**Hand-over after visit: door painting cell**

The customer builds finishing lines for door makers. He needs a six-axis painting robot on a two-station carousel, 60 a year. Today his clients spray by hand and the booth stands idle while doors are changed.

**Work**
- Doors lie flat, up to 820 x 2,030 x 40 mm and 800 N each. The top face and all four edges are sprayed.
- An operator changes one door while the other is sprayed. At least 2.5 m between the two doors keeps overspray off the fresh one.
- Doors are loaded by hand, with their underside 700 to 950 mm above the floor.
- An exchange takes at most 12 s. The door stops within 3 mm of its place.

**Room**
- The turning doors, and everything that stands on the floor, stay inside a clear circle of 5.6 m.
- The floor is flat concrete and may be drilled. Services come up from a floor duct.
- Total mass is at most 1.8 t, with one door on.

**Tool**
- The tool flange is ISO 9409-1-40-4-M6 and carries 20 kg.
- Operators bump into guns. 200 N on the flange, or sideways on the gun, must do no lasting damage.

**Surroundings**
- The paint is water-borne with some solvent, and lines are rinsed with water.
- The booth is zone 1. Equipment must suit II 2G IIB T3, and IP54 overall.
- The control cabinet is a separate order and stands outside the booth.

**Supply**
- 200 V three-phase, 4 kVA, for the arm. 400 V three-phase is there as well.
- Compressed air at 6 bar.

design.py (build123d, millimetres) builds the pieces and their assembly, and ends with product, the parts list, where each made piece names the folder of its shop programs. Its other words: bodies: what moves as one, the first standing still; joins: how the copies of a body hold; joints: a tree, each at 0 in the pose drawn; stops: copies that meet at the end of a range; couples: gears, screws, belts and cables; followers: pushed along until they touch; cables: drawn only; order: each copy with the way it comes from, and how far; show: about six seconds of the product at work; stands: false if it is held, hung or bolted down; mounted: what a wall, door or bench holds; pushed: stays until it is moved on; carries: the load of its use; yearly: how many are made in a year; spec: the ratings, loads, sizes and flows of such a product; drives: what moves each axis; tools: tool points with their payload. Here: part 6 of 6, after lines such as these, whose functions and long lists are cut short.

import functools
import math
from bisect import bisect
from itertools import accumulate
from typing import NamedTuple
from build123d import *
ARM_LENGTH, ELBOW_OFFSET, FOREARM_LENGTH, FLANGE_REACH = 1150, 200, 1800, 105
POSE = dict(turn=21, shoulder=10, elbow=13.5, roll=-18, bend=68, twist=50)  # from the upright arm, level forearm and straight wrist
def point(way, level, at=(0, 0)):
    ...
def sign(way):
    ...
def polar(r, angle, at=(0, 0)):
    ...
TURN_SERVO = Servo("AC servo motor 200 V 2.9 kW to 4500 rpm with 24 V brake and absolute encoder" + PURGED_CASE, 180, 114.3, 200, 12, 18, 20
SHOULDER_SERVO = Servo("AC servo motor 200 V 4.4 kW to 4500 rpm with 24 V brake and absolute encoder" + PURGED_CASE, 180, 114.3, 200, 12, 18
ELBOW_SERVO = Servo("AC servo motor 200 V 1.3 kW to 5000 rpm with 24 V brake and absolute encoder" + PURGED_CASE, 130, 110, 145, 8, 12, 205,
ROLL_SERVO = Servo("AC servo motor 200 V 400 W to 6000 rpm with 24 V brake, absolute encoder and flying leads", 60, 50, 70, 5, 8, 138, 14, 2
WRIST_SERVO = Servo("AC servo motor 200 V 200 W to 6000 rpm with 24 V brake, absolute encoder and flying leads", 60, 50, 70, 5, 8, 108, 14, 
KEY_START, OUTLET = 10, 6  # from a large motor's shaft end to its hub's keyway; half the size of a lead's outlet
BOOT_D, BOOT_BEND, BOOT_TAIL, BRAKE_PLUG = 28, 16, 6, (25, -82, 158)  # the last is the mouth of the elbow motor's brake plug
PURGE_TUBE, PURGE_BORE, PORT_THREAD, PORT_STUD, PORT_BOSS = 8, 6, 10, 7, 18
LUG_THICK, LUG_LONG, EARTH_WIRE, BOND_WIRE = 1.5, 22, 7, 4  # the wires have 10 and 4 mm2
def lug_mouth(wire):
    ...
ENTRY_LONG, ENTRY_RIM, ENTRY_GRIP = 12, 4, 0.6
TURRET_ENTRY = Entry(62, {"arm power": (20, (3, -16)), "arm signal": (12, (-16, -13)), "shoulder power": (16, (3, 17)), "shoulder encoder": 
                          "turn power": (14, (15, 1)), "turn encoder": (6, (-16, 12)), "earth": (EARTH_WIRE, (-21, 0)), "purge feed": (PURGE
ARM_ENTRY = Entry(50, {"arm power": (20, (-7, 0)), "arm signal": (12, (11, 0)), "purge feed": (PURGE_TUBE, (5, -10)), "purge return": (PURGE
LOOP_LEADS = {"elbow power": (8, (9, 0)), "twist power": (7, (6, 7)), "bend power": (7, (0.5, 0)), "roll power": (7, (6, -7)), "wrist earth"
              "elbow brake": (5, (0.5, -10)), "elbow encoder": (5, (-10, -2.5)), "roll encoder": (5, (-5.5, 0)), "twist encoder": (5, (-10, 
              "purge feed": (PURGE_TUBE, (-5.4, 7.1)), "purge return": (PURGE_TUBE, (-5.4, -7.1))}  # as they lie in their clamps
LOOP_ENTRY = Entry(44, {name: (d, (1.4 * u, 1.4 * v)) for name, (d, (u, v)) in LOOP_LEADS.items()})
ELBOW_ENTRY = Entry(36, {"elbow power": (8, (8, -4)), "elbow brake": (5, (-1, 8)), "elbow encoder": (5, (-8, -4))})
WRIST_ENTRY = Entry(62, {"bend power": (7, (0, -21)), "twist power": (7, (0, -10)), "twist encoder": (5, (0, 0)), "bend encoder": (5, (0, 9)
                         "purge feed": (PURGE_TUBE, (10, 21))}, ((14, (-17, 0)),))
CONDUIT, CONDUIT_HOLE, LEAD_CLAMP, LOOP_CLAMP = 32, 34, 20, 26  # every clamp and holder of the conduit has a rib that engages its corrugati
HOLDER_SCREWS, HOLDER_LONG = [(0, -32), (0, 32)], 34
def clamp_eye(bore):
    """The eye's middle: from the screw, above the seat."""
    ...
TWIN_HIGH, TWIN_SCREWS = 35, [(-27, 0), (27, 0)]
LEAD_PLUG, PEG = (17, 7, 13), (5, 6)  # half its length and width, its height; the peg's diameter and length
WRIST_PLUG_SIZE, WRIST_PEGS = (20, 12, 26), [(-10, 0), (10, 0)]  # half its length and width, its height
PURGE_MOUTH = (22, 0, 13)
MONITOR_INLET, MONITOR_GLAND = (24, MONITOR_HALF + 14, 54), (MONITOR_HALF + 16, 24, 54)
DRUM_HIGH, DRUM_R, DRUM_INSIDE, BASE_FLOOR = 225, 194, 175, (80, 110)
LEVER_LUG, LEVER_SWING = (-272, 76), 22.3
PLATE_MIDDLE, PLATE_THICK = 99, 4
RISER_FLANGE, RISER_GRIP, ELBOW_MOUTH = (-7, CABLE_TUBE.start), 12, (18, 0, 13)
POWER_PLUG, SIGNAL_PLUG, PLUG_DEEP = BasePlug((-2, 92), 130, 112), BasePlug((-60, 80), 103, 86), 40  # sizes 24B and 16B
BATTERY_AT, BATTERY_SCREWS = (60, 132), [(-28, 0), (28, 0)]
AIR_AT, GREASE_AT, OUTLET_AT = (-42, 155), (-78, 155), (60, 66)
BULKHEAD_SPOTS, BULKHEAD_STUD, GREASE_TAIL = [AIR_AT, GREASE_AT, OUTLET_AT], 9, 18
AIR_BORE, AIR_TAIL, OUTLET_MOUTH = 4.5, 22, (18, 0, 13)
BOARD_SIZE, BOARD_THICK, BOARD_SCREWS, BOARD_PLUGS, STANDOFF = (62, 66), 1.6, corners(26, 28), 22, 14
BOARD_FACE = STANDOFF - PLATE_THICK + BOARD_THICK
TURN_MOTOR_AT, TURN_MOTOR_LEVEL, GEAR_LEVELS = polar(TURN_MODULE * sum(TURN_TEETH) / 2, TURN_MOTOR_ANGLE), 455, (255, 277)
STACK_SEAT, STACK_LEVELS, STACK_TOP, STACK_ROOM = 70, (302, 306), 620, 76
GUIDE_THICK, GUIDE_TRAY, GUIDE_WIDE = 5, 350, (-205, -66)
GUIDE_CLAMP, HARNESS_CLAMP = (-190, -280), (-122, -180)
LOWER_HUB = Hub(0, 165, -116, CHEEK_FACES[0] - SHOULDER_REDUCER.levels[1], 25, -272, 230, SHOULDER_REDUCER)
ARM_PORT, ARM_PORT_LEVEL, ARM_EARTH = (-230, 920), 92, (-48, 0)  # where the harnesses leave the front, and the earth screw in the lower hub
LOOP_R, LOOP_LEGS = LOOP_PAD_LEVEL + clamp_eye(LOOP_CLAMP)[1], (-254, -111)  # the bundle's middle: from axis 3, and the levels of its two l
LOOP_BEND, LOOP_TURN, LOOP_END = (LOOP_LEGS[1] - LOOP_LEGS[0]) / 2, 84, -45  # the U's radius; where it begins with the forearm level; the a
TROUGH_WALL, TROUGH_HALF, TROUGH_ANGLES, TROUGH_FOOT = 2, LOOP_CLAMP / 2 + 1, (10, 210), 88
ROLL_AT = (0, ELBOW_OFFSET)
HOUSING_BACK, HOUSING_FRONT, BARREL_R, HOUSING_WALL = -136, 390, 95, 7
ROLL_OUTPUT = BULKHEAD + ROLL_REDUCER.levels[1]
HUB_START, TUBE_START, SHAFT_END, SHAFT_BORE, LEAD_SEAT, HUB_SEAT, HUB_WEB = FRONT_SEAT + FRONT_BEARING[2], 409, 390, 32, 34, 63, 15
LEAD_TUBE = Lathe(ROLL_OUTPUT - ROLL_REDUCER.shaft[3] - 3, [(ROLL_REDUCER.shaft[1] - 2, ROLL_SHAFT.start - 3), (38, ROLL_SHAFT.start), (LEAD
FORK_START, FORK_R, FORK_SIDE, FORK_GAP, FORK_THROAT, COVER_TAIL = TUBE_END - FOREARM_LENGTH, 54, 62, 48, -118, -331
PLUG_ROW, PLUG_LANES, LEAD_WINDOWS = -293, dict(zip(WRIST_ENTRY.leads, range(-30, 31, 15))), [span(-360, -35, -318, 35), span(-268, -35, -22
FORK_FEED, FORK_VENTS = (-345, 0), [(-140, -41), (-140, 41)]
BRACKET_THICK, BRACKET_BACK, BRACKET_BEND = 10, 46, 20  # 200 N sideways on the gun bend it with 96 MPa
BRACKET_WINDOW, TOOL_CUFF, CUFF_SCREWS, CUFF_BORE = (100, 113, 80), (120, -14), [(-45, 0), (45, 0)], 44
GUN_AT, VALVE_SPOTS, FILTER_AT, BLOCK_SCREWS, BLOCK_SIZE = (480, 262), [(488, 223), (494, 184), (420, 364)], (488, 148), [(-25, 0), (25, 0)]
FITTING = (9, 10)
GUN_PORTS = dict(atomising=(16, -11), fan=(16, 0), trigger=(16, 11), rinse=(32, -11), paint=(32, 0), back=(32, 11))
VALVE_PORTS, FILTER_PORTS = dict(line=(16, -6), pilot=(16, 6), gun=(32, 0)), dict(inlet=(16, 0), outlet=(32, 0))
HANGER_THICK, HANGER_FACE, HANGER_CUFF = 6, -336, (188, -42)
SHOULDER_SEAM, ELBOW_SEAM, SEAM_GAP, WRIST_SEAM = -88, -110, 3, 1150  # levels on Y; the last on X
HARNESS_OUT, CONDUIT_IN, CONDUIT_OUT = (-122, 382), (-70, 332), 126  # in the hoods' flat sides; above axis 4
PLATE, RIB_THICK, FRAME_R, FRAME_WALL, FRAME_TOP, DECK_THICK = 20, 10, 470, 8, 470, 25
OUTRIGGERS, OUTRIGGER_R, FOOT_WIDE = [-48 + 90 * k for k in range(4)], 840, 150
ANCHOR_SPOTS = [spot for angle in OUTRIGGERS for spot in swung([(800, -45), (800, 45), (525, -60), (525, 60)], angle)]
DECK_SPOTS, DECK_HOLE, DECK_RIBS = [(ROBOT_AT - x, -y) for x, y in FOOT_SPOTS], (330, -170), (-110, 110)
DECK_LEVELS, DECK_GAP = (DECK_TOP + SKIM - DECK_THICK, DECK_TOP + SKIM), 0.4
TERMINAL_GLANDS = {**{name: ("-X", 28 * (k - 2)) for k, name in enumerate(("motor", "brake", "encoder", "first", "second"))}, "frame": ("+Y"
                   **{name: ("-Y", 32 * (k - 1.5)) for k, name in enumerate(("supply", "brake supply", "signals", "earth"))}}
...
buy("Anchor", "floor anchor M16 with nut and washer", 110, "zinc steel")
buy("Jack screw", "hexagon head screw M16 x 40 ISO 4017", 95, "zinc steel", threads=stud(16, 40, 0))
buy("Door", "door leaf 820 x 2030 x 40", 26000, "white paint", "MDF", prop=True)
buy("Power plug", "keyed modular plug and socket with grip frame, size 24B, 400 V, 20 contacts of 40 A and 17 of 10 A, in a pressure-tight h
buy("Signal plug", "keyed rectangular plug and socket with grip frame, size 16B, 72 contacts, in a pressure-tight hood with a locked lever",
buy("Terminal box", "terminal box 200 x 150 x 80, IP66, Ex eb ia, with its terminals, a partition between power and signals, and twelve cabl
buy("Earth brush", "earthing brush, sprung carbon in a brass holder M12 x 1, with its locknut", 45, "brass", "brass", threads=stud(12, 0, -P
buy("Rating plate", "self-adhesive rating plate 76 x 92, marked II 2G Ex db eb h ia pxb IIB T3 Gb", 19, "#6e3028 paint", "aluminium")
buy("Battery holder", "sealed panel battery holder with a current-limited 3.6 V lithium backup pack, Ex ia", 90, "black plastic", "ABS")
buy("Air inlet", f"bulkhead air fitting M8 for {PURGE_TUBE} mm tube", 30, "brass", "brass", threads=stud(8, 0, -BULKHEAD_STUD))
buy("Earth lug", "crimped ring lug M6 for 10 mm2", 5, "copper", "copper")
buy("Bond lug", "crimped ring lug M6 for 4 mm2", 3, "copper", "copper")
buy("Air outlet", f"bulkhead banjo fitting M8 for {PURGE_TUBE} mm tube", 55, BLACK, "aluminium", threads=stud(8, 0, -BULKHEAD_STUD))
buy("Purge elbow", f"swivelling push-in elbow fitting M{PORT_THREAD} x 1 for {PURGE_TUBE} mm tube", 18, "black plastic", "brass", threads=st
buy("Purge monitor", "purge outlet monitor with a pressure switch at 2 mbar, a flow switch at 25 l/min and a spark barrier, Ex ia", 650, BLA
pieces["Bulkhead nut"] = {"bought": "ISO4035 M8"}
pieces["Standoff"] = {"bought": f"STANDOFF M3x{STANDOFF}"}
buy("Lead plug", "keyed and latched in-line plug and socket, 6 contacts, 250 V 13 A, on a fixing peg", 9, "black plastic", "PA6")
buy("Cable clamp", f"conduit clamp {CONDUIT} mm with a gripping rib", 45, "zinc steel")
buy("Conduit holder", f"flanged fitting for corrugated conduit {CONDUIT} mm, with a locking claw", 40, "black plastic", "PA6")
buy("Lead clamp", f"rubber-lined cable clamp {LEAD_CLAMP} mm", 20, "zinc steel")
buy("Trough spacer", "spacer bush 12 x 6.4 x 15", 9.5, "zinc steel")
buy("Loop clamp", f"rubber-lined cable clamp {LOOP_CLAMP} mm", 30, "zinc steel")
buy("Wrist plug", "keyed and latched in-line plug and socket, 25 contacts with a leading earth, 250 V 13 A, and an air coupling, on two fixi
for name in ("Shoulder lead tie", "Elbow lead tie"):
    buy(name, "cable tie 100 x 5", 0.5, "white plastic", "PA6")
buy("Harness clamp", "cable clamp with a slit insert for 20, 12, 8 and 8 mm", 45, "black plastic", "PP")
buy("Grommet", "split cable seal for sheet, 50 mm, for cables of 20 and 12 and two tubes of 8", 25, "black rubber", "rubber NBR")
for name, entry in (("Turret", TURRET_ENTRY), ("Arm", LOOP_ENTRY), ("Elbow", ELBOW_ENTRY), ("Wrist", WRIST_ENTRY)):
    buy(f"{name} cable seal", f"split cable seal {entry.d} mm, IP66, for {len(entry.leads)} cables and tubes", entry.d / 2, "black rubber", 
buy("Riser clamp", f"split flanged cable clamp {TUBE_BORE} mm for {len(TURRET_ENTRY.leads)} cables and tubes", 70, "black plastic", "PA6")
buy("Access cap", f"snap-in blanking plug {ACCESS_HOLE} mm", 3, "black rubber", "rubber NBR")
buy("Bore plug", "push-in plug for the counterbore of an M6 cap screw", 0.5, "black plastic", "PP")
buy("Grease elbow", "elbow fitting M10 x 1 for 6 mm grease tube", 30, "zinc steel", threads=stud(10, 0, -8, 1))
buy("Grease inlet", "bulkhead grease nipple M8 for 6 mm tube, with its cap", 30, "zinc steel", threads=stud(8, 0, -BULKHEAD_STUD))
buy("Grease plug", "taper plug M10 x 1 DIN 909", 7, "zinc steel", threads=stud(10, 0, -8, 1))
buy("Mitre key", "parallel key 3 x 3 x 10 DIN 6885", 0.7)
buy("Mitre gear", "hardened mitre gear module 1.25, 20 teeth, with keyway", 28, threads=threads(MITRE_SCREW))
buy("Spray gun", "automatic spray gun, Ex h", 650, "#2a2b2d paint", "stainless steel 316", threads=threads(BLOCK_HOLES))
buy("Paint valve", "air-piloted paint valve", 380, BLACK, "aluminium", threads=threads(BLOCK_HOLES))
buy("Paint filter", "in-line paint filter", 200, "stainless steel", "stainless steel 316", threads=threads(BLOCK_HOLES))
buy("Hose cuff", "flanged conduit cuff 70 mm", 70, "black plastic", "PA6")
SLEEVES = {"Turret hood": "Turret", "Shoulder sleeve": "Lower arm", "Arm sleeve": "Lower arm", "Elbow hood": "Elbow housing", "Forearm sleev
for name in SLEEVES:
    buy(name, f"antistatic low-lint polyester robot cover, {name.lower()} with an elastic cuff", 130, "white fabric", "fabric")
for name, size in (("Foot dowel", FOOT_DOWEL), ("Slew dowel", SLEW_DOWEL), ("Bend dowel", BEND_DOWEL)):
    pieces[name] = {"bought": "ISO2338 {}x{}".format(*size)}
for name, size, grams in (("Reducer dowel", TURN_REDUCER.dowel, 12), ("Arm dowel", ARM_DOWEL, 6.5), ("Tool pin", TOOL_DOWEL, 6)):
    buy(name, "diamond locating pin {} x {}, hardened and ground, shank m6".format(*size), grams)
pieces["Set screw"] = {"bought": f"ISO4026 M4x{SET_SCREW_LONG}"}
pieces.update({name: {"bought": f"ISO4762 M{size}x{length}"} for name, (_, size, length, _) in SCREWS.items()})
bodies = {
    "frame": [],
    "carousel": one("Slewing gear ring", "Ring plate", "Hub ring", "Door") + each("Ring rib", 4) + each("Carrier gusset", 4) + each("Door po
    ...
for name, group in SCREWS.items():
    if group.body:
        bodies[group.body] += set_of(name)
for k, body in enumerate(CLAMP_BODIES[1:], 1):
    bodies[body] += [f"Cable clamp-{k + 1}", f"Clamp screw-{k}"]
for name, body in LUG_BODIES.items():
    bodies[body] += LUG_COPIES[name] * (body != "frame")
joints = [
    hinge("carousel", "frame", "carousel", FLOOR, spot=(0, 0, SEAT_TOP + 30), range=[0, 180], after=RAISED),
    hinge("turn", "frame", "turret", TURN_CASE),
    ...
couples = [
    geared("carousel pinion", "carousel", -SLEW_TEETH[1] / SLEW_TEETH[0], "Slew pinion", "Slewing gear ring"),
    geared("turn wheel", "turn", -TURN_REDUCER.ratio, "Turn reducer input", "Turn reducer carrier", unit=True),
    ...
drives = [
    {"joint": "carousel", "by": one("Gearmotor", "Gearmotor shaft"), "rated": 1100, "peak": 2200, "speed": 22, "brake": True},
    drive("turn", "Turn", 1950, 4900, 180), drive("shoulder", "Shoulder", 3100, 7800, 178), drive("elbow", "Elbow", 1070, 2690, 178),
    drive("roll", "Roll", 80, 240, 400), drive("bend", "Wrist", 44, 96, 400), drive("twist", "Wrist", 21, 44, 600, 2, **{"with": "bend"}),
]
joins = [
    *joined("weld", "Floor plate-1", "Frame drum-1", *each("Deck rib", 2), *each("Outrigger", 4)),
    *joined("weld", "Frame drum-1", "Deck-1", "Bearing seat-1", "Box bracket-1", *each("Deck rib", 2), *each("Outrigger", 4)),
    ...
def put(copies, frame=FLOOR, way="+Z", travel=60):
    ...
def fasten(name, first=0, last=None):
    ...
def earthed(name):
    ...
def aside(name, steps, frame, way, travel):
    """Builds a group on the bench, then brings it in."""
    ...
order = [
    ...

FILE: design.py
    put(each("Lead plug", 6)[2:], FORK, "+Y", 20), *earthed("fork"), put("Wrist cover-1", FORK, "+Y", 40), fasten("Left cover screw"),
    *aside("hanger", [put("Hose hanger"), put("Conduit holder-2", HOLDERS[1], "+Z", 20), fasten("Hanger holder screw")], FORK, "+Z", 180), fasten("Hanger screw"), put("Hose cuff-1", CUFFS[0], "+Z", 20), fasten("Hanger cuff screw"),
    put("Tool bracket", FLANGE, "+X", 15), fasten("Tool screw"), put("Hose cuff-2", CUFFS[1], "+Z", 20), fasten("Tool cuff screw"),
    *aside("spray head", [put("Head plate"), put(["Spray gun", "Paint filter", *each("Paint valve", 3)], FLANGE, "+Y"), fasten("Valve screw")], FLANGE, "-Y", 60), fasten("Head screw"), *earthed("head"),
    *[put(f"Cable clamp-{k}", clamp, "+Z", 15) for k, clamp in enumerate(CLAMPS, 1)], fasten("Guide clamp screw"), *[fasten("Clamp screw", k, k + 1) for k in range(len(CLAMPS) - 1)],
    *[{"put": [copy], "in_place": "tied"} for copy in each("Shoulder lead tie", 2) + each("Elbow lead tie", 2)],
    *[{"put": one(name), "in_place": "tied"} for name in SLEEVES],
    put("Door", way="+Z", travel=5),
]


# ---------------------------------------------------------------- Cables
def run(d, finish, *legs):
    """A cable; each leg is a body, a frame, and the spots with their headings in that frame."""
    return {"d": d, "finish": finish, "through": [[body, xyz(frame, spot), along(frame, way)] for body, frame, *stations in legs for spot, way in stations]}


def laid(offset, body, frame, side, *stations):
    """A leg beside the stations of a bundle's middle; offset is toward side."""
    leg = [body, frame]
    for spot, way in stations:
        ahead = heading(way)
        across = (heading(side) - ahead * ahead.dot(heading(side))).normalized()
        leg.append((tuple(Vector(*spot) + across * offset[0] + ahead.cross(across) * offset[1]), way))
    return leg


def through_seal(body, frame, at, way):
    return body, frame, *[((*at, level), way) for level in (-ENTRY_LONG, ENTRY_RIM)[::sign(way)]]


def through_clamp(k, way):
    reach, high = clamp_eye(CONDUIT)
    return CLAMP_BODIES[k], CLAMPS[k], *[((reach, sign(way) * y, high), way) for y in (-9, 9)]


def into_plug(body, frame, motor, k):
    return body, frame, (motor.plugs()[k], "-X")


def on_lug(name, way="-X"):
    return LUG_BODIES[name], LUGS[name], (lug_mouth(EARTH_WIRE if name in EARTH_LUGS else BOND_WIRE), way)


def at_gland(name, inward=False):
    way = TERMINAL_GLANDS[name][0]
    return "frame", TERMINALS, (tuple(gland_mouth(name)), point(way, -sign(way) if inward else sign(way)))


def into_boot(body, frame, motor):
    return body, frame, (tuple(motor.boot_mouth()), point(motor.boot, -sign(motor.boot)))


def curved(start, ahead, toward, radius, *angles):
    """Stations on a true bend that leaves start along ahead."""
    ahead, toward = heading(ahead), heading(toward)
    return [(tuple(Vector(*start) + ahead * radius * sin + toward * radius * (1 - cos)), ahead * cos + toward * sin) for cos, sin in (polar(1, angle) for angle in angles)]


def hoop(start, end):
    """Stations of a half circle that rises from start and comes down over the spot end."""
    across = Vector(*end) - Vector(*start[:2])
    return curved(start, "+Z", across, across.length / 2, 45, 90, 135, 180)


def through_tie(body, frame, lane):
    return body, frame, ((*lane, 0), "+Z")


# Under the riser clamp: the angle that each lead bends away at, its radius, and its place in the passage from the connector box
RISER_BENDS = {"arm power": (180, 62, (-16, 28)), "arm signal": (212, 42, (-48, 26)), "turn power": (176, 60, (7, 26)), "shoulder power": (164, 54, (28, 28)),
               "shoulder encoder": (110, 40, (46, 56)), "turn encoder": (180, 28, (2, 48)), "earth": (180, 25, (-14, 60)), "purge feed": (250, 36, (-34, 46))}
# Over the stack: where each comes down again
RISER_DROPS = {"arm power": (-126, -52), "arm signal": (-100, -37), "turn power": (TURN_MOTOR_AT[0], TURN_MOTOR_AT[1] - TURN_SERVO.boot_mouth().X), "shoulder power": (-112, 14),
               "shoulder encoder": (-126, 12), "earth": (-55, -36)}


def up_axis(name):
    """From the connector box, under the base's floor and through the riser clamp; up axis 1, where it twists, to the seal on the stack; and over the top."""
    at, (angle, radius, lane), foot = TURRET_ENTRY.leads[name][1], RISER_BENDS[name], BASE_FLOOR[0] + RISER_FLANGE[0]
    bend = [(spot, -way) for spot, way in curved((*at, foot), "-Z", polar(1, angle), radius, 90, 45, 0)]
    over = hoop((*at, STACK_TOP + ENTRY_RIM), RISER_DROPS[name])[:4 - (name == "turn power")] if name in RISER_DROPS else []
    return [("frame", BASE, ((-214, *lane), "+X"), ((-174, *lane), "+X"), *bend, ((*at, BASE_FLOOR[0] + RISER_GRIP), "+Z")), through_seal("turret", TURRET_SEAL, at, "+Z"), ("turret", TURRET, *over)]


def riser(name, finish, plug, contact, *onward):
    """A lead from a plug of the base to the turret."""
    return run(TURRET_ENTRY.leads[name][0], finish, ("frame", PANEL, ((PLUG_DEEP - PLATE_THICK, plug.at[0] + contact[0], plug.at[1] + contact[1]), "+X")), *up_axis(name), *onward)


BREAKOUT = (0, -232, 800)  # in the lower arm, where the two harnesses' jackets end


def up_arm(name):
    """From the clamp on the guide, round the shoulder and up the lower arm."""
    at = ARM_ENTRY.leads[name][1]
    return [laid(at, "turret", TWIN_CLAMP, "+X", ((0, -12, TWIN_HIGH / 2), "+Y"), ((0, 12, TWIN_HIGH / 2), "+Y")),
            laid(at, "turret", TURRET, (-1, 0, 1), ((-105, -300, 425), (1, -2.5, 2.4)), ((50, -395, 525), (5, -0.3, 1))), laid(at, "turret", TURRET, (1, -1, 1.4), ((119, -372, 537), (1, 1, 0.1))),
            laid(at, "lower arm", ARM, "+X", ((0, -310, 0), "+Y"), *curved((0, LOWER_HUB.back - 4, 0), "+Y", "+Z", 64, 0, 45, 90), ((0, -193, 280), "+Z"), ((0, -195, 560), "+Z")),
            laid(at, "lower arm", ARM, (1, 1, 0), ((0, -213, 680), (0, -1, 4.5))), laid(at, "lower arm", ARM, "+Y", (BREAKOUT, "+Z"))]


def arm_harness(name, plug, contact, *descent):
    """Down the stack and over the guide, and on to where its jacket ends."""
    at, radius = ARM_ENTRY.leads[name][1], 68
    foot = (HARNESS_CLAMP[0] - at[0], RISER_DROPS["arm power"][1], GUIDE_TRAY + TWIN_HIGH / 2 + radius)
    return riser(name, HARNESS_GREY, plug, contact, ("turret", TURRET, *descent, *curved(foot, "-Z", "-Y", radius, 0, 45, 90)), *up_arm(name))


def in_loop(lane, level, angle, turned):
    """A lead's station in the elbow's loop, at angle round the hub: on the arm's leg, turned so far into the U, or at 180 on the housing's leg."""
    r, (cos, sin) = LOOP_R + lane[1], polar(1, turned)
    angle += math.degrees((LOOP_BEND + lane[0]) * sin / r)
    (x, z), (dx, dz) = polar(r, angle, (0, level)), polar(cos, angle + 90)
    return (x, sum(LOOP_LEGS) / 2 - (LOOP_BEND + lane[0]) * cos, z), (dx, sin, dz)


def round_elbow(name):
    """Through the arm's front, and round the elbow between its two clamps."""
    own, at, (reach, high), turn = LOOP_LEADS[name][1], LOOP_ENTRY.leads[name][1], clamp_eye(LOOP_CLAMP), LOOP_TURN - POSE["elbow"] / 2
    u, v = own
    return [laid(at, "lower arm", ARM, "-Y", *curved((ARM_PORT_LEVEL - ENTRY_LONG - 70, ARM_PORT[0], ARM_PORT[1] - 70), "+Z", "+X", 70, 0, 45)), through_seal("lower arm", ARM_SEALS[0], at, "+Z"),
            laid(own, "lower arm", ARM, "-Y", *curved((ARM_PORT_LEVEL + ENTRY_RIM, *ARM_PORT), "+X", "+Z", 60, 45, 90)),
            ("lower arm", LOOP_CLAMPS[0], *(((reach + u, y, high + v), "-Y") for y in (9, -9))),
            ("lower arm", ARM, *(in_loop(own, ARM_LENGTH, angle, 0) for angle in (TROUGH_ANGLES[0], turn / 2)), *(in_loop(own, ARM_LENGTH, turn, turned) for turned in range(0, 181, 30))),
            ("elbow housing", ELBOW, *(in_loop(own, 0, angle, 180) for angle in (45, 5, LOOP_END + 15))),
            ("elbow housing", LOOP_CLAMPS[1], *(((reach - v, y, high - u), "+Y") for y in (-9, 9)))]


def through_junction_seal(name, way):
    u, v = LOOP_ENTRY.leads[name][1]
    return through_seal("elbow housing", ARM_SEALS[1], (u, -v), way)


def into_junction(name):
    """From the loop's clamp up into the junction box."""
    return [laid(LOOP_LEADS[name][1], "elbow housing", ELBOW, (1, 0.3, 1), ((76, -70, -166), (2, 9, -4))),
            laid(LOOP_ENTRY.leads[name][1], "elbow housing", ELBOW, (1, -1.6, 0), ((118, -12, -152), (7, 4, 7))), through_junction_seal(name, "-Z")]


def loop_lead(name, finish, *onward):
    """Out of its harness, round the elbow and into the junction box."""
    d, (u, v) = LOOP_LEADS[name]
    start = Vector(*BREAKOUT) + (Vector(v / 2, 8 - 0.7 * u, 0) if "encoder" in name else Vector(v, -3 - u, 0))
    return run(d, finish, ("lower arm", ARM, (tuple(start), "+Z")), *round_elbow(name), *into_junction(name), *onward)


def elbow_lead(name, over, lane, *onward):
    """Turns in the junction box, leaves it again, and hangs in a loop under motor 3."""
    return loop_lead(name, LEAD_BLACK, ("elbow housing", ELBOW, *over), through_seal("elbow housing", ELBOW_LEAD_SEAL, ELBOW_ENTRY.leads[name][1], "+Z"),
                     *(through_tie("elbow housing", tie, lane) for tie in ELBOW_TIES), *onward)


def at_lead_plug(body, k, end, way):
    return body, LEAD_PLUGS[k], ((end * LEAD_PLUG[0], 0, LEAD_PLUG[2] / 2), way)


def flying_lead(body, frame, motor, k, way, *onward):
    """A small motor's own lead, out of its outlet along its axis."""
    x, y, z = motor.plugs()[k]
    return run((7, 5)[k], LEAD_BLACK, (body, frame, ((x, y, z + sign(way) * OUTLET), way)), *onward)


WRIST_LANES = {"bend power": (-3.5, -4.5), "twist power": (3.5, -4.5), "twist encoder": (-6, 1.5), "bend encoder": (6, 1.5), "wrist earth": (0, 0), "purge feed": (0, 6)}  # as they lie in the lead clamp


def at_wrist_plug(name, end):
    return laid(WRIST_LANES[name], "elbow housing", WRIST_PLUG, "+Z", ((end * WRIST_PLUG_SIZE[0], 0, WRIST_PLUG_SIZE[2] / 2), "-X"))


def to_wrist_plug(name):
    """From the junction box, past the roll motor and the belt."""
    return [laid(WRIST_LANES[name], "elbow housing", ELBOW, "+Y", ((150, 14, -24), (1, 1, 3)), ((188, 16, 40), (1, 0, 9)), ((186, 15, 104), (-1, 0.3, 5)), ((130, 38, 152), (-4, 1.6, 0.5)),
                 ((66, 68, 156), (-4, 1, -1)), ((-14, 63, 109), (-9, -1.5, -3)), ((-80, 56, 97), (-9, 1.5, 0.5))), at_wrist_plug(name, 1)]


def to_fork(name):
    """From the wrist plug, through the lead clamp and the hollow forearm."""
    lane, (reach, high) = WRIST_LANES[name], clamp_eye(LEAD_CLAMP)
    return [at_wrist_plug(name, -1), laid(lane, "elbow housing", WRIST_LEAD_CLAMP, "+Z", ((reach, 9, high), "-Y"), ((reach, -9, high), "-Y")),
            laid(lane, "elbow housing", ELBOW, "-X", ((-121, -57, 172), (-0.1, 0.2, 1)), ((-124, -28, 199), (0, 1, 0.15))),
            laid(lane, "elbow housing", ELBOW, "+Y", ((LEAD_TUBE.start + 1, *ROLL_AT), "+X"), ((ROLL_OUTPUT + 10, *ROLL_AT), "+X")),
            laid(lane, "forearm", FOREARM, "+Y", ((TUBE_START, 0, 0), "+X")), through_seal("forearm", WRIST_SEAL, WRIST_ENTRY.leads[name][1], "-Z")]


def wrist_leads(name, finish, end):
    """A lead to the wrist plug, and one from there to the row under the fork's left cover."""
    z = PLUG_LANES[name]
    return [loop_lead(name, finish, *to_wrist_plug(name)),
            run(WRIST_ENTRY.leads[name][0], finish, *to_fork(name), ("forearm", FORK, ((-385, 8, z * 0.8), (4, 1, 0)), ((-346, 44, z), (1, 1.5, 0))), end)]


def backward(legs):
    return [(body, frame, *((spot, -heading(way)) for spot, way in stations[::-1])) for body, frame, *stations in legs[::-1]]


def purge_tube(*legs):
    return run(PURGE_TUBE, "black plastic", *legs)


def at_purge_elbow(body, k, way):
    return body, PURGE_ELBOWS[k - 1], (PURGE_MOUTH, way)


def drum_lead(name, d, start):
    """From the carousel's drive round the drum, over an outrigger, and down to its gland in the terminal box."""
    k = list(TERMINAL_GLANDS).index(name)
    r = FRAME_R + 96 - 16 * k
    return run(d, LEAD_BLACK, start, ("frame", FLOOR, ((*polar(r, OUTRIGGERS[0]), 340), polar(1, OUTRIGGERS[0] + 90)), ((*polar(r + 6, -28), 236 + 16 * k), (*polar(1, 66), -1.2 + 0.2 * k))), at_gland(name, True))

def fitting(block, port):
    return Vector(block[0] - BLOCK_SIZE[0] - FITTING[1], BRACKET_BACK + port[0], block[1] + port[1])


def head_line(d, finish, lane, block, port, bow):
    """From the hose's end along the back of the bracket, in one of three by three lanes, and round its edge to a fitting."""
    u, v, mouth = 9 * (lane % 3 - 1), 9 * (lane // 3 - 1), fitting(block, port)
    edge = [((260, 26 + v, 358 + v), (3, 0.5, 1.5))] if block == DUMP_VALVE else [((275, 26 + v, 262 - 1.5 * u), (2, 0, -3))]
    return run(d, finish, ("flange", FLANGE, ((TOOL_CUFF[0] + u, TOOL_CUFF[1] + v, -6), "+Z"), ((TOOL_CUFF[0] + u, TOOL_CUFF[1] + v, 20), "+Z"), ((TOOL_CUFF[0] + u, 20 + v, 190), (1, 0.5, 6)), ((185 + u / 2, 26 + v, 300 - u), (2, 0, 1)),
                           *edge, ((mouth.X - 62, mouth.Y - 2, mouth.Z + bow), (3, 1, -bow / 20)), (tuple(mouth), "+X")))


def head_link(first, second, lift):
    """A loop of tube between two fittings."""
    a, b = fitting(*first), fitting(*second)
    return run(6, LEAD_BLACK, ("flange", FLANGE, (tuple(a), "-X"), ((min(a.X, b.X) - 26, (a.Y + b.Y) / 2 + lift, (a.Z + b.Z) / 2), "+Z"), (tuple(b), "+X")))


LEAD_BLACK, HARNESS_GREY, TUBE_BLUE, EARTH_GREEN = "black rubber", "#8d9092 plastic", "#1c3fb0 plastic", "#5f9a28 plastic"
PAINT_VALVE, FLUSH_VALVE, DUMP_VALVE = VALVE_SPOTS
# The cabinet (left out) holds the seven amplifiers, the brake supply and the two-channel stop circuit, which cuts the drives and drops all brakes; it fuses each rail.
# The cell's gates, the booth's extraction and the purge controller are in that circuit.
# The booth is zone 1, and the cabinet stands outside it. Every room of the arm that holds a motor, plug or board is pressurised, Ex pxb to IEC 60079-2; the lower arm holds only unbroken, sheathed leads.
# The purge controller lets the 200 V, 24 V and 5 V rails into the arm once the monitor has proved the flow for 15 minutes, and opens them on all poles as soon as pressure or flow fails.
# The backup cells, the monitor, the station sensors and the carousel's encoder are intrinsically safe; the gearmotor is flameproof; cover, conduit, hose and tubes are antistatic.
# The harness is one made-up piece of torsion cable (360 degrees a metre), from the base's plugs to those of motors 1 to 4 and the wrist plug; a second piece goes on to the fork.
# Between fixed points, axis 1 twists 0.516 m of it (350 degrees a metre), axis 2 0.5 m and axis 4 1.4 m. From the lower arm on it is single chain leads, which roll round axis 3.
#   200 V three-phase, 4 kVA, an amplifier and an earth core for each motor; the power plug's 20 contacts of 40 A and 17 of 10 A carry:
#       shoulder, 80 A peak, 32 A rated: two 40 A contacts a phase -> 6 mm2 lead; turn, 54 A peak, 21 A rated: two a phase -> 4 mm2 lead
#       elbow, 28 A peak: one a phase -> arm power harness -> 1.5 mm2 lead; roll, 8.5 A, bend and twist, 6 A peak: 10 A contacts -> the same harness -> 0.5 mm2 leads -> wrist plug (not the roll) -> lead plugs -> the motors' own leads
#   24 V, 5 A: the brakes, from the brake outputs: six 10 A contacts and two for their return -> a pair in each power lead, and to the elbow a lead of its own
#   5 V, 1 A: the six encoders, signal plug -> a shielded lead to turn and shoulder, the arm signal harness to the other four; 3.6 V through a fuse on the backup board while the cabinet is off
#   400 V three-phase, 1.9 A rated and 3.8 A peak, from a 1.5 kW inverter of 4.1 A: supply cable 4 x 1.5 mm2 -> terminal box -> motor lead -> the gearmotor's windings and its earth
#   24 V, 1 A: the carousel's brake, from a seventh brake output behind the stop circuit, which lifts it once the inverter holds torque and drops it at standstill: brake supply cable -> terminal box -> brake lead;
#       a second pair in both takes the thermal protector to the inverter's trip input
#   From isolating amplifiers, 5 V, 0.1 A: the gearmotor's encoder -> the inverter; 8.2 V, 8 mA each: two station sensors -> the cabinet's inputs, and the monitor's two switches -> the purge controller;
#       each unit by its own lead -> terminal box -> signal cable
#   Earth, 10 mm2: cabinet -> terminal box -> frame and base; power plug -> turret. 4 mm2: the arm power harness's earth core -> lower arm, elbow housing and fork, to whose bare face the tube is screwed;
#       a wire in the conduit -> head plate, on which gun, valves and bracket sit bare; the earth brush -> carousel and door bars
#   Paint -> filter -> paint valve -> gun; water -> flush valve -> gun; gun -> dump valve -> waste
#   Air, 6 bar, from solenoid valves in the cabinet: atomising, fan and trigger air to the gun, and a pilot line to each valve
#   Purge air, 0.3 bar, from a regulator with a relief valve in the cabinet, in one chain: air inlet -> feed tube -> right wrist cover -> fork -> forearm -> roll shaft -> elbow housing -> motor 3
#       -> return tube -> motor 1 -> motor 2 -> stack -> base and its plugs' hoods -> air outlet -> monitor
# The conduit and the carousel's four cables come up from a floor duct. The conduit is gripped at the deck, in each clamp and at the hanger, so that no pull reaches its tubes.
# Between these fixed points a loop of 1,740 behind the turret feeds axis 1, bows of 1,130 and 1,330 the shoulder and the elbow, and a wave of 1,140 under the cover axis 4.
# Its nine tubes and the earth wire go on through the hose; they are drawn from the hose's end only
cables = [
    riser("turn power", LEAD_BLACK, POWER_PLUG, (6, -22), into_boot("turret", TURN_MOTOR, TURN_SERVO)),
    riser("turn encoder", LEAD_BLACK, SIGNAL_PLUG, (0, 0), ("turret", TURRET, ((-40, 14, 648), "-X"), ((-70, 24, 646), (-1, 1, -0.1))), into_plug("turret", TURN_MOTOR, TURN_SERVO, 1)),
    riser("shoulder power", LEAD_BLACK, POWER_PLUG, (0, 5), ("turret", TURRET, ((-118, 14, 440), "-Z"), ((-168, 48, 350), (-2.5, 3, -1.6))), through_tie("turret", SHOULDER_TIES[0], (-3, 0)),
          ("turret", TURRET, ((-146, 222, 332), (1, 0.7, 0))), through_tie("turret", SHOULDER_TIES[1], (-3, 0)), ("turret", TURRET, ((75, 215, 350), (4, -1, 1))), into_plug("turret", SHOULDER_MOTOR, SHOULDER_SERVO, 0)),
    riser("shoulder encoder", LEAD_BLACK, SIGNAL_PLUG, (0, 20), ("turret", TURRET, ((-132, 12, 440), "-Z"), ((-173, 48, 362), (-2.2, 3, -1.6))), through_tie("turret", SHOULDER_TIES[0], (8, 0)),
          ("turret", TURRET, ((-146, 222, 344), (1, 0.7, 0))), through_tie("turret", SHOULDER_TIES[1], (8, 0)), ("turret", TURRET, ((100, 246, 385), (1, 0.2, 1))), into_plug("turret", SHOULDER_MOTOR, SHOULDER_SERVO, 1)),
    riser("earth", EARTH_GREEN, POWER_PLUG, (6, 35), ("turret", TURRET, ((-58, -36, 360), "-Z"), ((-92, -27, 313), (-4, 0.6, -1))), on_lug("turret")),
    arm_harness("arm power", POWER_PLUG, (-5, -44)), arm_harness("arm signal", SIGNAL_PLUG, (0, -22), ((-130, -30, 520), (-1, 0, -4))),
    run(3, "red plastic", ("frame", PANEL, ((54, *BATTERY_AT), "+X"), ((70, 60, 110), "-Z"), ((BOARD_FACE, OUTLET_AT[0], OUTLET_AT[1] + BOARD_PLUGS), "-X"))),
    run(4, LEAD_BLACK, ("frame", PANEL, ((BOARD_FACE, OUTLET_AT[0], OUTLET_AT[1] - BOARD_PLUGS), "+X"), ((62, 0, 24), "-Y"), ((PLUG_DEEP - PLATE_THICK, SIGNAL_PLUG.at[0], 43), "-X"))),
    run(BOND_WIRE, EARTH_GREEN, ("lower arm", ARM, *curved(Vector(*BREAKOUT) + Vector(-9, -12, 0), "+Z", "-X", 15, 0, 60, 120, 180), ((-30, -197, 560), "-Z"), ((-30, -195, 280), "-Z"), ((-44, -212, 100), "-Z"), ((-48, -207, 62), "-Z")), on_lug("arm")),
    run(6, "white plastic", ("frame", PANEL, ((GREASE_TAIL - PLATE_THICK, *GREASE_AT), "+X"), ((70, -80, 140), (2, 0, -1.6))), ("frame", BASE, ((-222, -60, 56), (4, 0.6, -0.6)), ((-110, -44, 58), (9, 1, 0.5))),
        ("frame", GREASE_ELBOW, (ELBOW_MOUTH, "-X"))),  # the grease tube of axis 1
    loop_lead("housing earth", EARTH_GREEN, ("elbow housing", ELBOW, ((171, -5, -32), (10, 1, 7))), on_lug("housing")),
    elbow_lead("elbow power", hoop((160, -8, -68), (202, 16))[:3], (3, 0), ("elbow housing", ELBOW, ((-45, 112, -164), (-3, 1, 1.5))), into_boot("elbow housing", ELBOW_MOTOR, ELBOW_SERVO)),
    elbow_lead("elbow brake", [((158, -26, -44), (5, -0.6, 2.6)), ((186, -14, -42), (2, 2.6, -2))], (-3.2, 2.6), ("elbow housing", ELBOW, ((-5, 118, -150), (-2, 2, 2.6))), ("elbow housing", ELBOW_MOTOR, (BRAKE_PLUG, "+Y"))),
    elbow_lead("elbow encoder", [((142, -22, -30), (1, -0.6, 3)), ((176, -4, -20), (2, 3, -1.4)), ((184, 18, -46), (0.3, 0.6, -3))], (-3.2, -2.6), ("elbow housing", ELBOW, ((-25, 132, -160), (-3, 2, 1.6)), ((-100, 174, -35), "+Z")),
               into_plug("elbow housing", ELBOW_MOTOR, ELBOW_SERVO, 1)),
    loop_lead("roll power", LEAD_BLACK, ("elbow housing", ELBOW, ((150, -14, -16), (0, 1, 4))), at_lead_plug("elbow housing", 0, 1, "-X")),
    loop_lead("roll encoder", LEAD_BLACK, ("elbow housing", ELBOW, ((140, -4, -22), (1, 0.3, 2.6))), at_lead_plug("elbow housing", 1, 1, "-X")),
    flying_lead("elbow housing", ROLL_MOTOR, ROLL_SERVO, 0, "+Z", ("elbow housing", ELBOW, ((72, 64, 143), (1, -1, 0.2)), ((130, 14, 136), (3, -1, -1)), ((156, 5, 105), "-Z")), at_lead_plug("elbow housing", 0, -1, "+X")),
    flying_lead("elbow housing", ROLL_MOTOR, ROLL_SERVO, 1, "+Z", ("elbow housing", ELBOW, ((81, 74, 168), (0.7, -2, 1.6)), ((135, 18, 152), (3, -1, -1.5)), ((168, 5, 105), "-Z")), at_lead_plug("elbow housing", 1, -1, "+X")),
    *wrist_leads("bend power", LEAD_BLACK, at_lead_plug("forearm", 2, -1, "+X")),
    *wrist_leads("twist power", LEAD_BLACK, at_lead_plug("forearm", 3, -1, "+X")),
    *wrist_leads("twist encoder", LEAD_BLACK, at_lead_plug("forearm", 4, -1, "+X")),
    *wrist_leads("bend encoder", LEAD_BLACK, at_lead_plug("forearm", 5, -1, "+X")),
    *wrist_leads("wrist earth", EARTH_GREEN, on_lug("fork")),
    flying_lead("forearm", BEND_MOTOR, WRIST_SERVO, 0, "-Z", ("forearm", FORK, ((-220, 34, -26), (-1, 1.6, -0.3))), at_lead_plug("forearm", 2, 1, "-X")),
    flying_lead("forearm", TWIST_MOTOR, WRIST_SERVO, 0, "+Z", ("forearm", FORK, ((-229, 46, -11), (-1, 6, -0.5))), at_lead_plug("forearm", 3, 1, "-X")),
    flying_lead("forearm", TWIST_MOTOR, WRIST_SERVO, 1, "+Z", ("forearm", FORK, ((-246, 67, 3), (-4, 0.6, -0.5))), at_lead_plug("forearm", 4, 1, "-X")),
    flying_lead("forearm", BEND_MOTOR, WRIST_SERVO, 1, "-Z", ("forearm", FORK, ((-208, 15, 12), (-1, 4, 0.5)), ((-234, 56, 16), (-1, 1.2, 0))), at_lead_plug("forearm", 5, 1, "-X")),
    drum_lead("motor", 12, ("frame", DRIVE, ((*DRIVE_GLANDS[0], DRIVE_GLAND_END), "-Z"), ((DRIVE_GLANDS[0][0] + 24, -100, -200), (1, 2, 0)), ((-30, 10, -176), (4, 1, 0.6)))),
    drum_lead("brake", 8, ("frame", DRIVE, ((*DRIVE_GLANDS[1], DRIVE_GLAND_END), "-Z"), ((DRIVE_GLANDS[1][0] + 24, -112, -186), (1, 2, 0)), ((-30, 26, -164), (4, 1, 0.6)))),
    drum_lead("encoder", 7, ("frame", DRIVE, ((DRIVE_ENCODER[0], DRIVE_ENCODER_END, DRIVE_ENCODER[1]), "+Y"), ((-340, 70, -100), (4, 0, -1.6)), ((-30, 44, -156), (9, 1, 0)))),
    *[drum_lead(name, 5, ("frame", Pos(*polar(*place), SEAT_TOP), ((0, 0, SENSOR_REACH[0]), "-Z"), ((30, 30, -84), (3, 3, -1.4)))) for name, place in zip(("first", "second"), SENSOR_PLACES)],
    run(EARTH_WIRE, EARTH_GREEN, at_gland("frame"), ("frame", FLOOR, ((478, -68, 345), (-3, -1, 0))), on_lug("deck")),
    run(EARTH_WIRE, EARTH_GREEN, at_gland("base"), ("frame", FLOOR, ((474, -48, 358), (-3, -2, 0.6)), ((395, -124, 372), (-3, -0.8, 1)), ((300, -126, 470), (-1, 0.3, 3))), on_lug("base")),
    *[run(d, finish, ("frame", FLOOR, ((600, TERMINAL_GLANDS[name][1], 0), "+Z"), ((560, TERMINAL_GLANDS[name][1], 52), (-3, 0, 1))), at_gland(name, True))  # up from the floor duct
      for name, d, finish in (("supply", 12, LEAD_BLACK), ("brake supply", 8, LEAD_BLACK), ("signals", 10, HARNESS_GREY), ("earth", EARTH_WIRE, EARTH_GREEN))],

    run(CONDUIT, "black plastic", ("frame", FLOOR, ((270, DECK_HOLE[1], 0), "+Z"), ((*DECK_HOLE, DECK_LEVELS[0]), "+Z"), ((*DECK_HOLE, DECK_LEVELS[1] + HOLDER_LONG), "+Z"), ((*DECK_HOLE, 440), "+Z"), ((200, -150, 640), (-6, 5, 6))),
        ("frame", FLOOR, ((180, -10, 720), (3, 9, 2)), ((345, 145, 560), (2, 1, -10)), ((255, 315, 345), (-9, 4, -1)), ((70, 270, 390), (-5, -6, 6)), ((45, 210, 595), (-2, 3, 9))), through_clamp(0, "+Y"),
        ("turret", TURRET, ((-330, -460, 420), (-8, -3, 5)), ((-455, -405, 585), (-1, 7, 7)), ((-345, -230, 650), (9, 5, -1))), ("lower arm", ARM, ((-285, -220, 25), (10, -3, 3))), through_clamp(1, "+Y"), through_clamp(2, "+Y"),
        ("lower arm", ARM, ((-350, -310, 1175), (-9, -1, 5))), ("elbow housing", ELBOW, ((-505, -280, 155), (1, 3, 10)), ((-320, -210, 325), (10, 1, 1)), (point("Y", ELBOW_SEAM, CONDUIT_IN), (3, 4, 0))), through_clamp(3, "+Y"),
        ("elbow housing", ELBOW, ((HOUSING_FRONT, 0, ELBOW_OFFSET + CONDUIT_OUT), "+X")),
        ("forearm", FOREARM, ((558, -76, 2), (5, 0, -9)), ((744, -52, -96), (10, -1, 2)), ((910, -62, 38), (6, 4, 7))), through_clamp(4, "-Y"), ("forearm", FOREARM, ((WRIST_SEAM, 33, 82), "+X")),
        ("forearm", FORK, ((-514, 110, 20), (4, 7, -6))), ("forearm", CUFFS[0], ((0, 0, -HANGER_THICK - HOLDER_LONG), "+Z"), ((0, 0, 6), "+Z"))),
    run(70, "#1b1c1e plastic", ("forearm", CUFFS[0], ((0, 0, 26), "+Z")), ("forearm", FLOOR, ((-1770, -835, 1200), (-1, -0.3, -4))), ("flange", FLOOR, ((-1880, -815, 1070), (-3, 1.5, 0.5))), ("flange", CUFFS[1], ((0, 0, 26), "-Z"))),
    head_line(6, TUBE_BLUE, 0, DUMP_VALVE, VALVE_PORTS["line"], 25), head_line(4, LEAD_BLACK, 3, DUMP_VALVE, VALVE_PORTS["pilot"], 40),
    head_line(4, LEAD_BLACK, 6, GUN_AT, GUN_PORTS["trigger"], -32), head_line(6, LEAD_BLACK, 1, GUN_AT, GUN_PORTS["fan"], -30), head_line(8, LEAD_BLACK, 4, GUN_AT, GUN_PORTS["atomising"], -29),
    head_line(4, LEAD_BLACK, 7, PAINT_VALVE, VALVE_PORTS["pilot"], -18), head_line(4, LEAD_BLACK, 2, FLUSH_VALVE, VALVE_PORTS["pilot"], -10),
    head_line(6, TUBE_BLUE, 5, FLUSH_VALVE, VALVE_PORTS["line"], -12), head_line(8, TUBE_BLUE, 8, FILTER_AT, FILTER_PORTS["inlet"], -5),
    run(BOND_WIRE, EARTH_GREEN, ("flange", FLANGE, ((TOOL_CUFF[0], TOOL_CUFF[1] - 18, -6), "+Z"), ((TOOL_CUFF[0], TOOL_CUFF[1] - 18, 20), "+Z"), ((TOOL_CUFF[0], 2, 190), (1, 0.5, 6)), ((200, 10, 285), (2, 0.3, 0.5)), ((320, 30, 255), (3, 0.3, -1))), on_lug("head")),
    head_link((FILTER_AT, FILTER_PORTS["outlet"]), (PAINT_VALVE, VALVE_PORTS["line"]), 0), head_link((PAINT_VALVE, VALVE_PORTS["gun"]), (GUN_AT, GUN_PORTS["paint"]), 0),
    head_link((FLUSH_VALVE, VALVE_PORTS["gun"]), (GUN_AT, GUN_PORTS["rinse"]), 22), head_link((GUN_AT, GUN_PORTS["back"]), (DUMP_VALVE, VALVE_PORTS["gun"]), 10),
    # The purge tubes, in the order of the flow
    purge_tube(("frame", AIR_INLET, ((0, 0, -AIR_TAIL), "-Z")), *up_axis("purge feed"), ("turret", TURRET, ((-65, -16, 690), (-9, -1, -3)), ((-133, -31, 620), (-2, -1, -5)), ((-140, -61, 442), (2, -2, -9))),
               *up_arm("purge feed")[:-1], *round_elbow("purge feed"), *into_junction("purge feed"), *to_wrist_plug("purge feed")),
    purge_tube(*to_fork("purge feed"), ("forearm", FORK, *curved((FORK_FEED[0] - 32, -8, FORK_FEED[1]), "+X", "-Y", 32, 0, 90), (point("Y", -FORK_SIDE - 4, FORK_FEED), "-Y"))),
    purge_tube(through_junction_seal("purge return", "+Z"), ("elbow housing", ELBOW, ((90, 7, -116), (-9, 6, 7))), at_purge_elbow("elbow housing", 5, "-X")),
    purge_tube(at_purge_elbow("elbow housing", 6, "+X"), ("elbow housing", ELBOW, ((77, 102, -87), (-1, -4, -2)), ((48, -74, -147), (2, -12, -1))), *backward(up_arm("purge return") + round_elbow("purge return")),
               ("turret", TURRET, ((-109, -50, 359), (5, 9, 0)), ((-28, 44, 377), (9, 9, 4)), ((20, 114, 433), (2, 6, 9))), at_purge_elbow("turret", 1, "-X")),
    purge_tube(at_purge_elbow("turret", 2, "+X"), at_purge_elbow("turret", 4, "-X")),
    purge_tube(at_purge_elbow("turret", 3, "+X"), ("turret", TURRET, ((44, 78, 615), (-1, 0, 12)), ((11, 54, 662), (-9, -8, 0))), through_seal("turret", TURRET_SEAL, TURRET_ENTRY.leads["purge return"][1], "-Z")),
    purge_tube(("frame", AIR_OUTLET, (OUTLET_MOUTH, "+X")), ("frame", MONITOR, (MONITOR_INLET, "-Y"))),
    run(6, LEAD_BLACK, ("frame", MONITOR, (MONITOR_GLAND, "+X")), at_gland("monitor", True)),
]

PASSES = [((0, 0, -5, 0, 0, 0), 0.3), ((-24, 20, -30, 16, 49, -23), 0.8), ((-40, 28, -42, 4, 49, -41), 0.5), ((-53, -7, -1, 18, 7, -82), 0.6), ((-25, -22, 13, 18, 8, -54), 0.45), ((5, -12, 4, 18, 7, -24), 0.45),
          ((13, -32, 21, 18, 10, -16), 0.35), ((-26, -47, 31, 18, 14, -55), 0.5), ((-61, -25, 15, 18, 8, -90), 0.5), ((-63, 2, -11, 47, 33, -13), 0.45), ((-21, -30, -15, 18, -20, -50), 0.7)]
show = [{"move": dict(zip(POSE, angles)), "seconds": seconds} for angles, seconds in PASSES] + [{"move": {"carousel": 180}, "seconds": 2}]

product = {
    "name": "Six-axis door painting robot on a two-station carousel",
    "yearly": 60,
    "pieces": pieces, "bodies": bodies, "joins": joins, "joints": joints, "couples": couples, "drives": drives, "cables": cables, "order": order,
    "followers": [{"joint": "stop lever", "between": one("Stop lever", "Turret"), "pushed": True}],
    "stops": [{"joint": "stop lever", "at": side * LEVER_SWING, "between": one("Stop lever", "Base")} for side in (-1, 1)],
    "tools": [{"on": "Tool flange-1", "at": xyz(FLANGE), "payload_kg": 20}],
    "stands": False, "mounted": one("Floor plate") + each("Anchor", len(ANCHOR_SPOTS)),
    "show": show,
    "carries": [{"on": each("Door bar", 6)[:3], "newtons": 800}],  # a heavy door at the loading station
    # The 200 N on the gun is a knock, which the bracket must bear; the wrist gives way to it, and the controller stops the arm
    "spec": {"grams": 1565000, "volts": 200, "watts": 4000, "ip": 54, "mates": [["Tool flange-1", "PCD 40"]],
             "loads": [{"on": "Tool flange-1", "newtons": 200}, {"on": "Spray gun-1", "newtons": 200, "way": along(FLANGE, "+Y")}]},
}
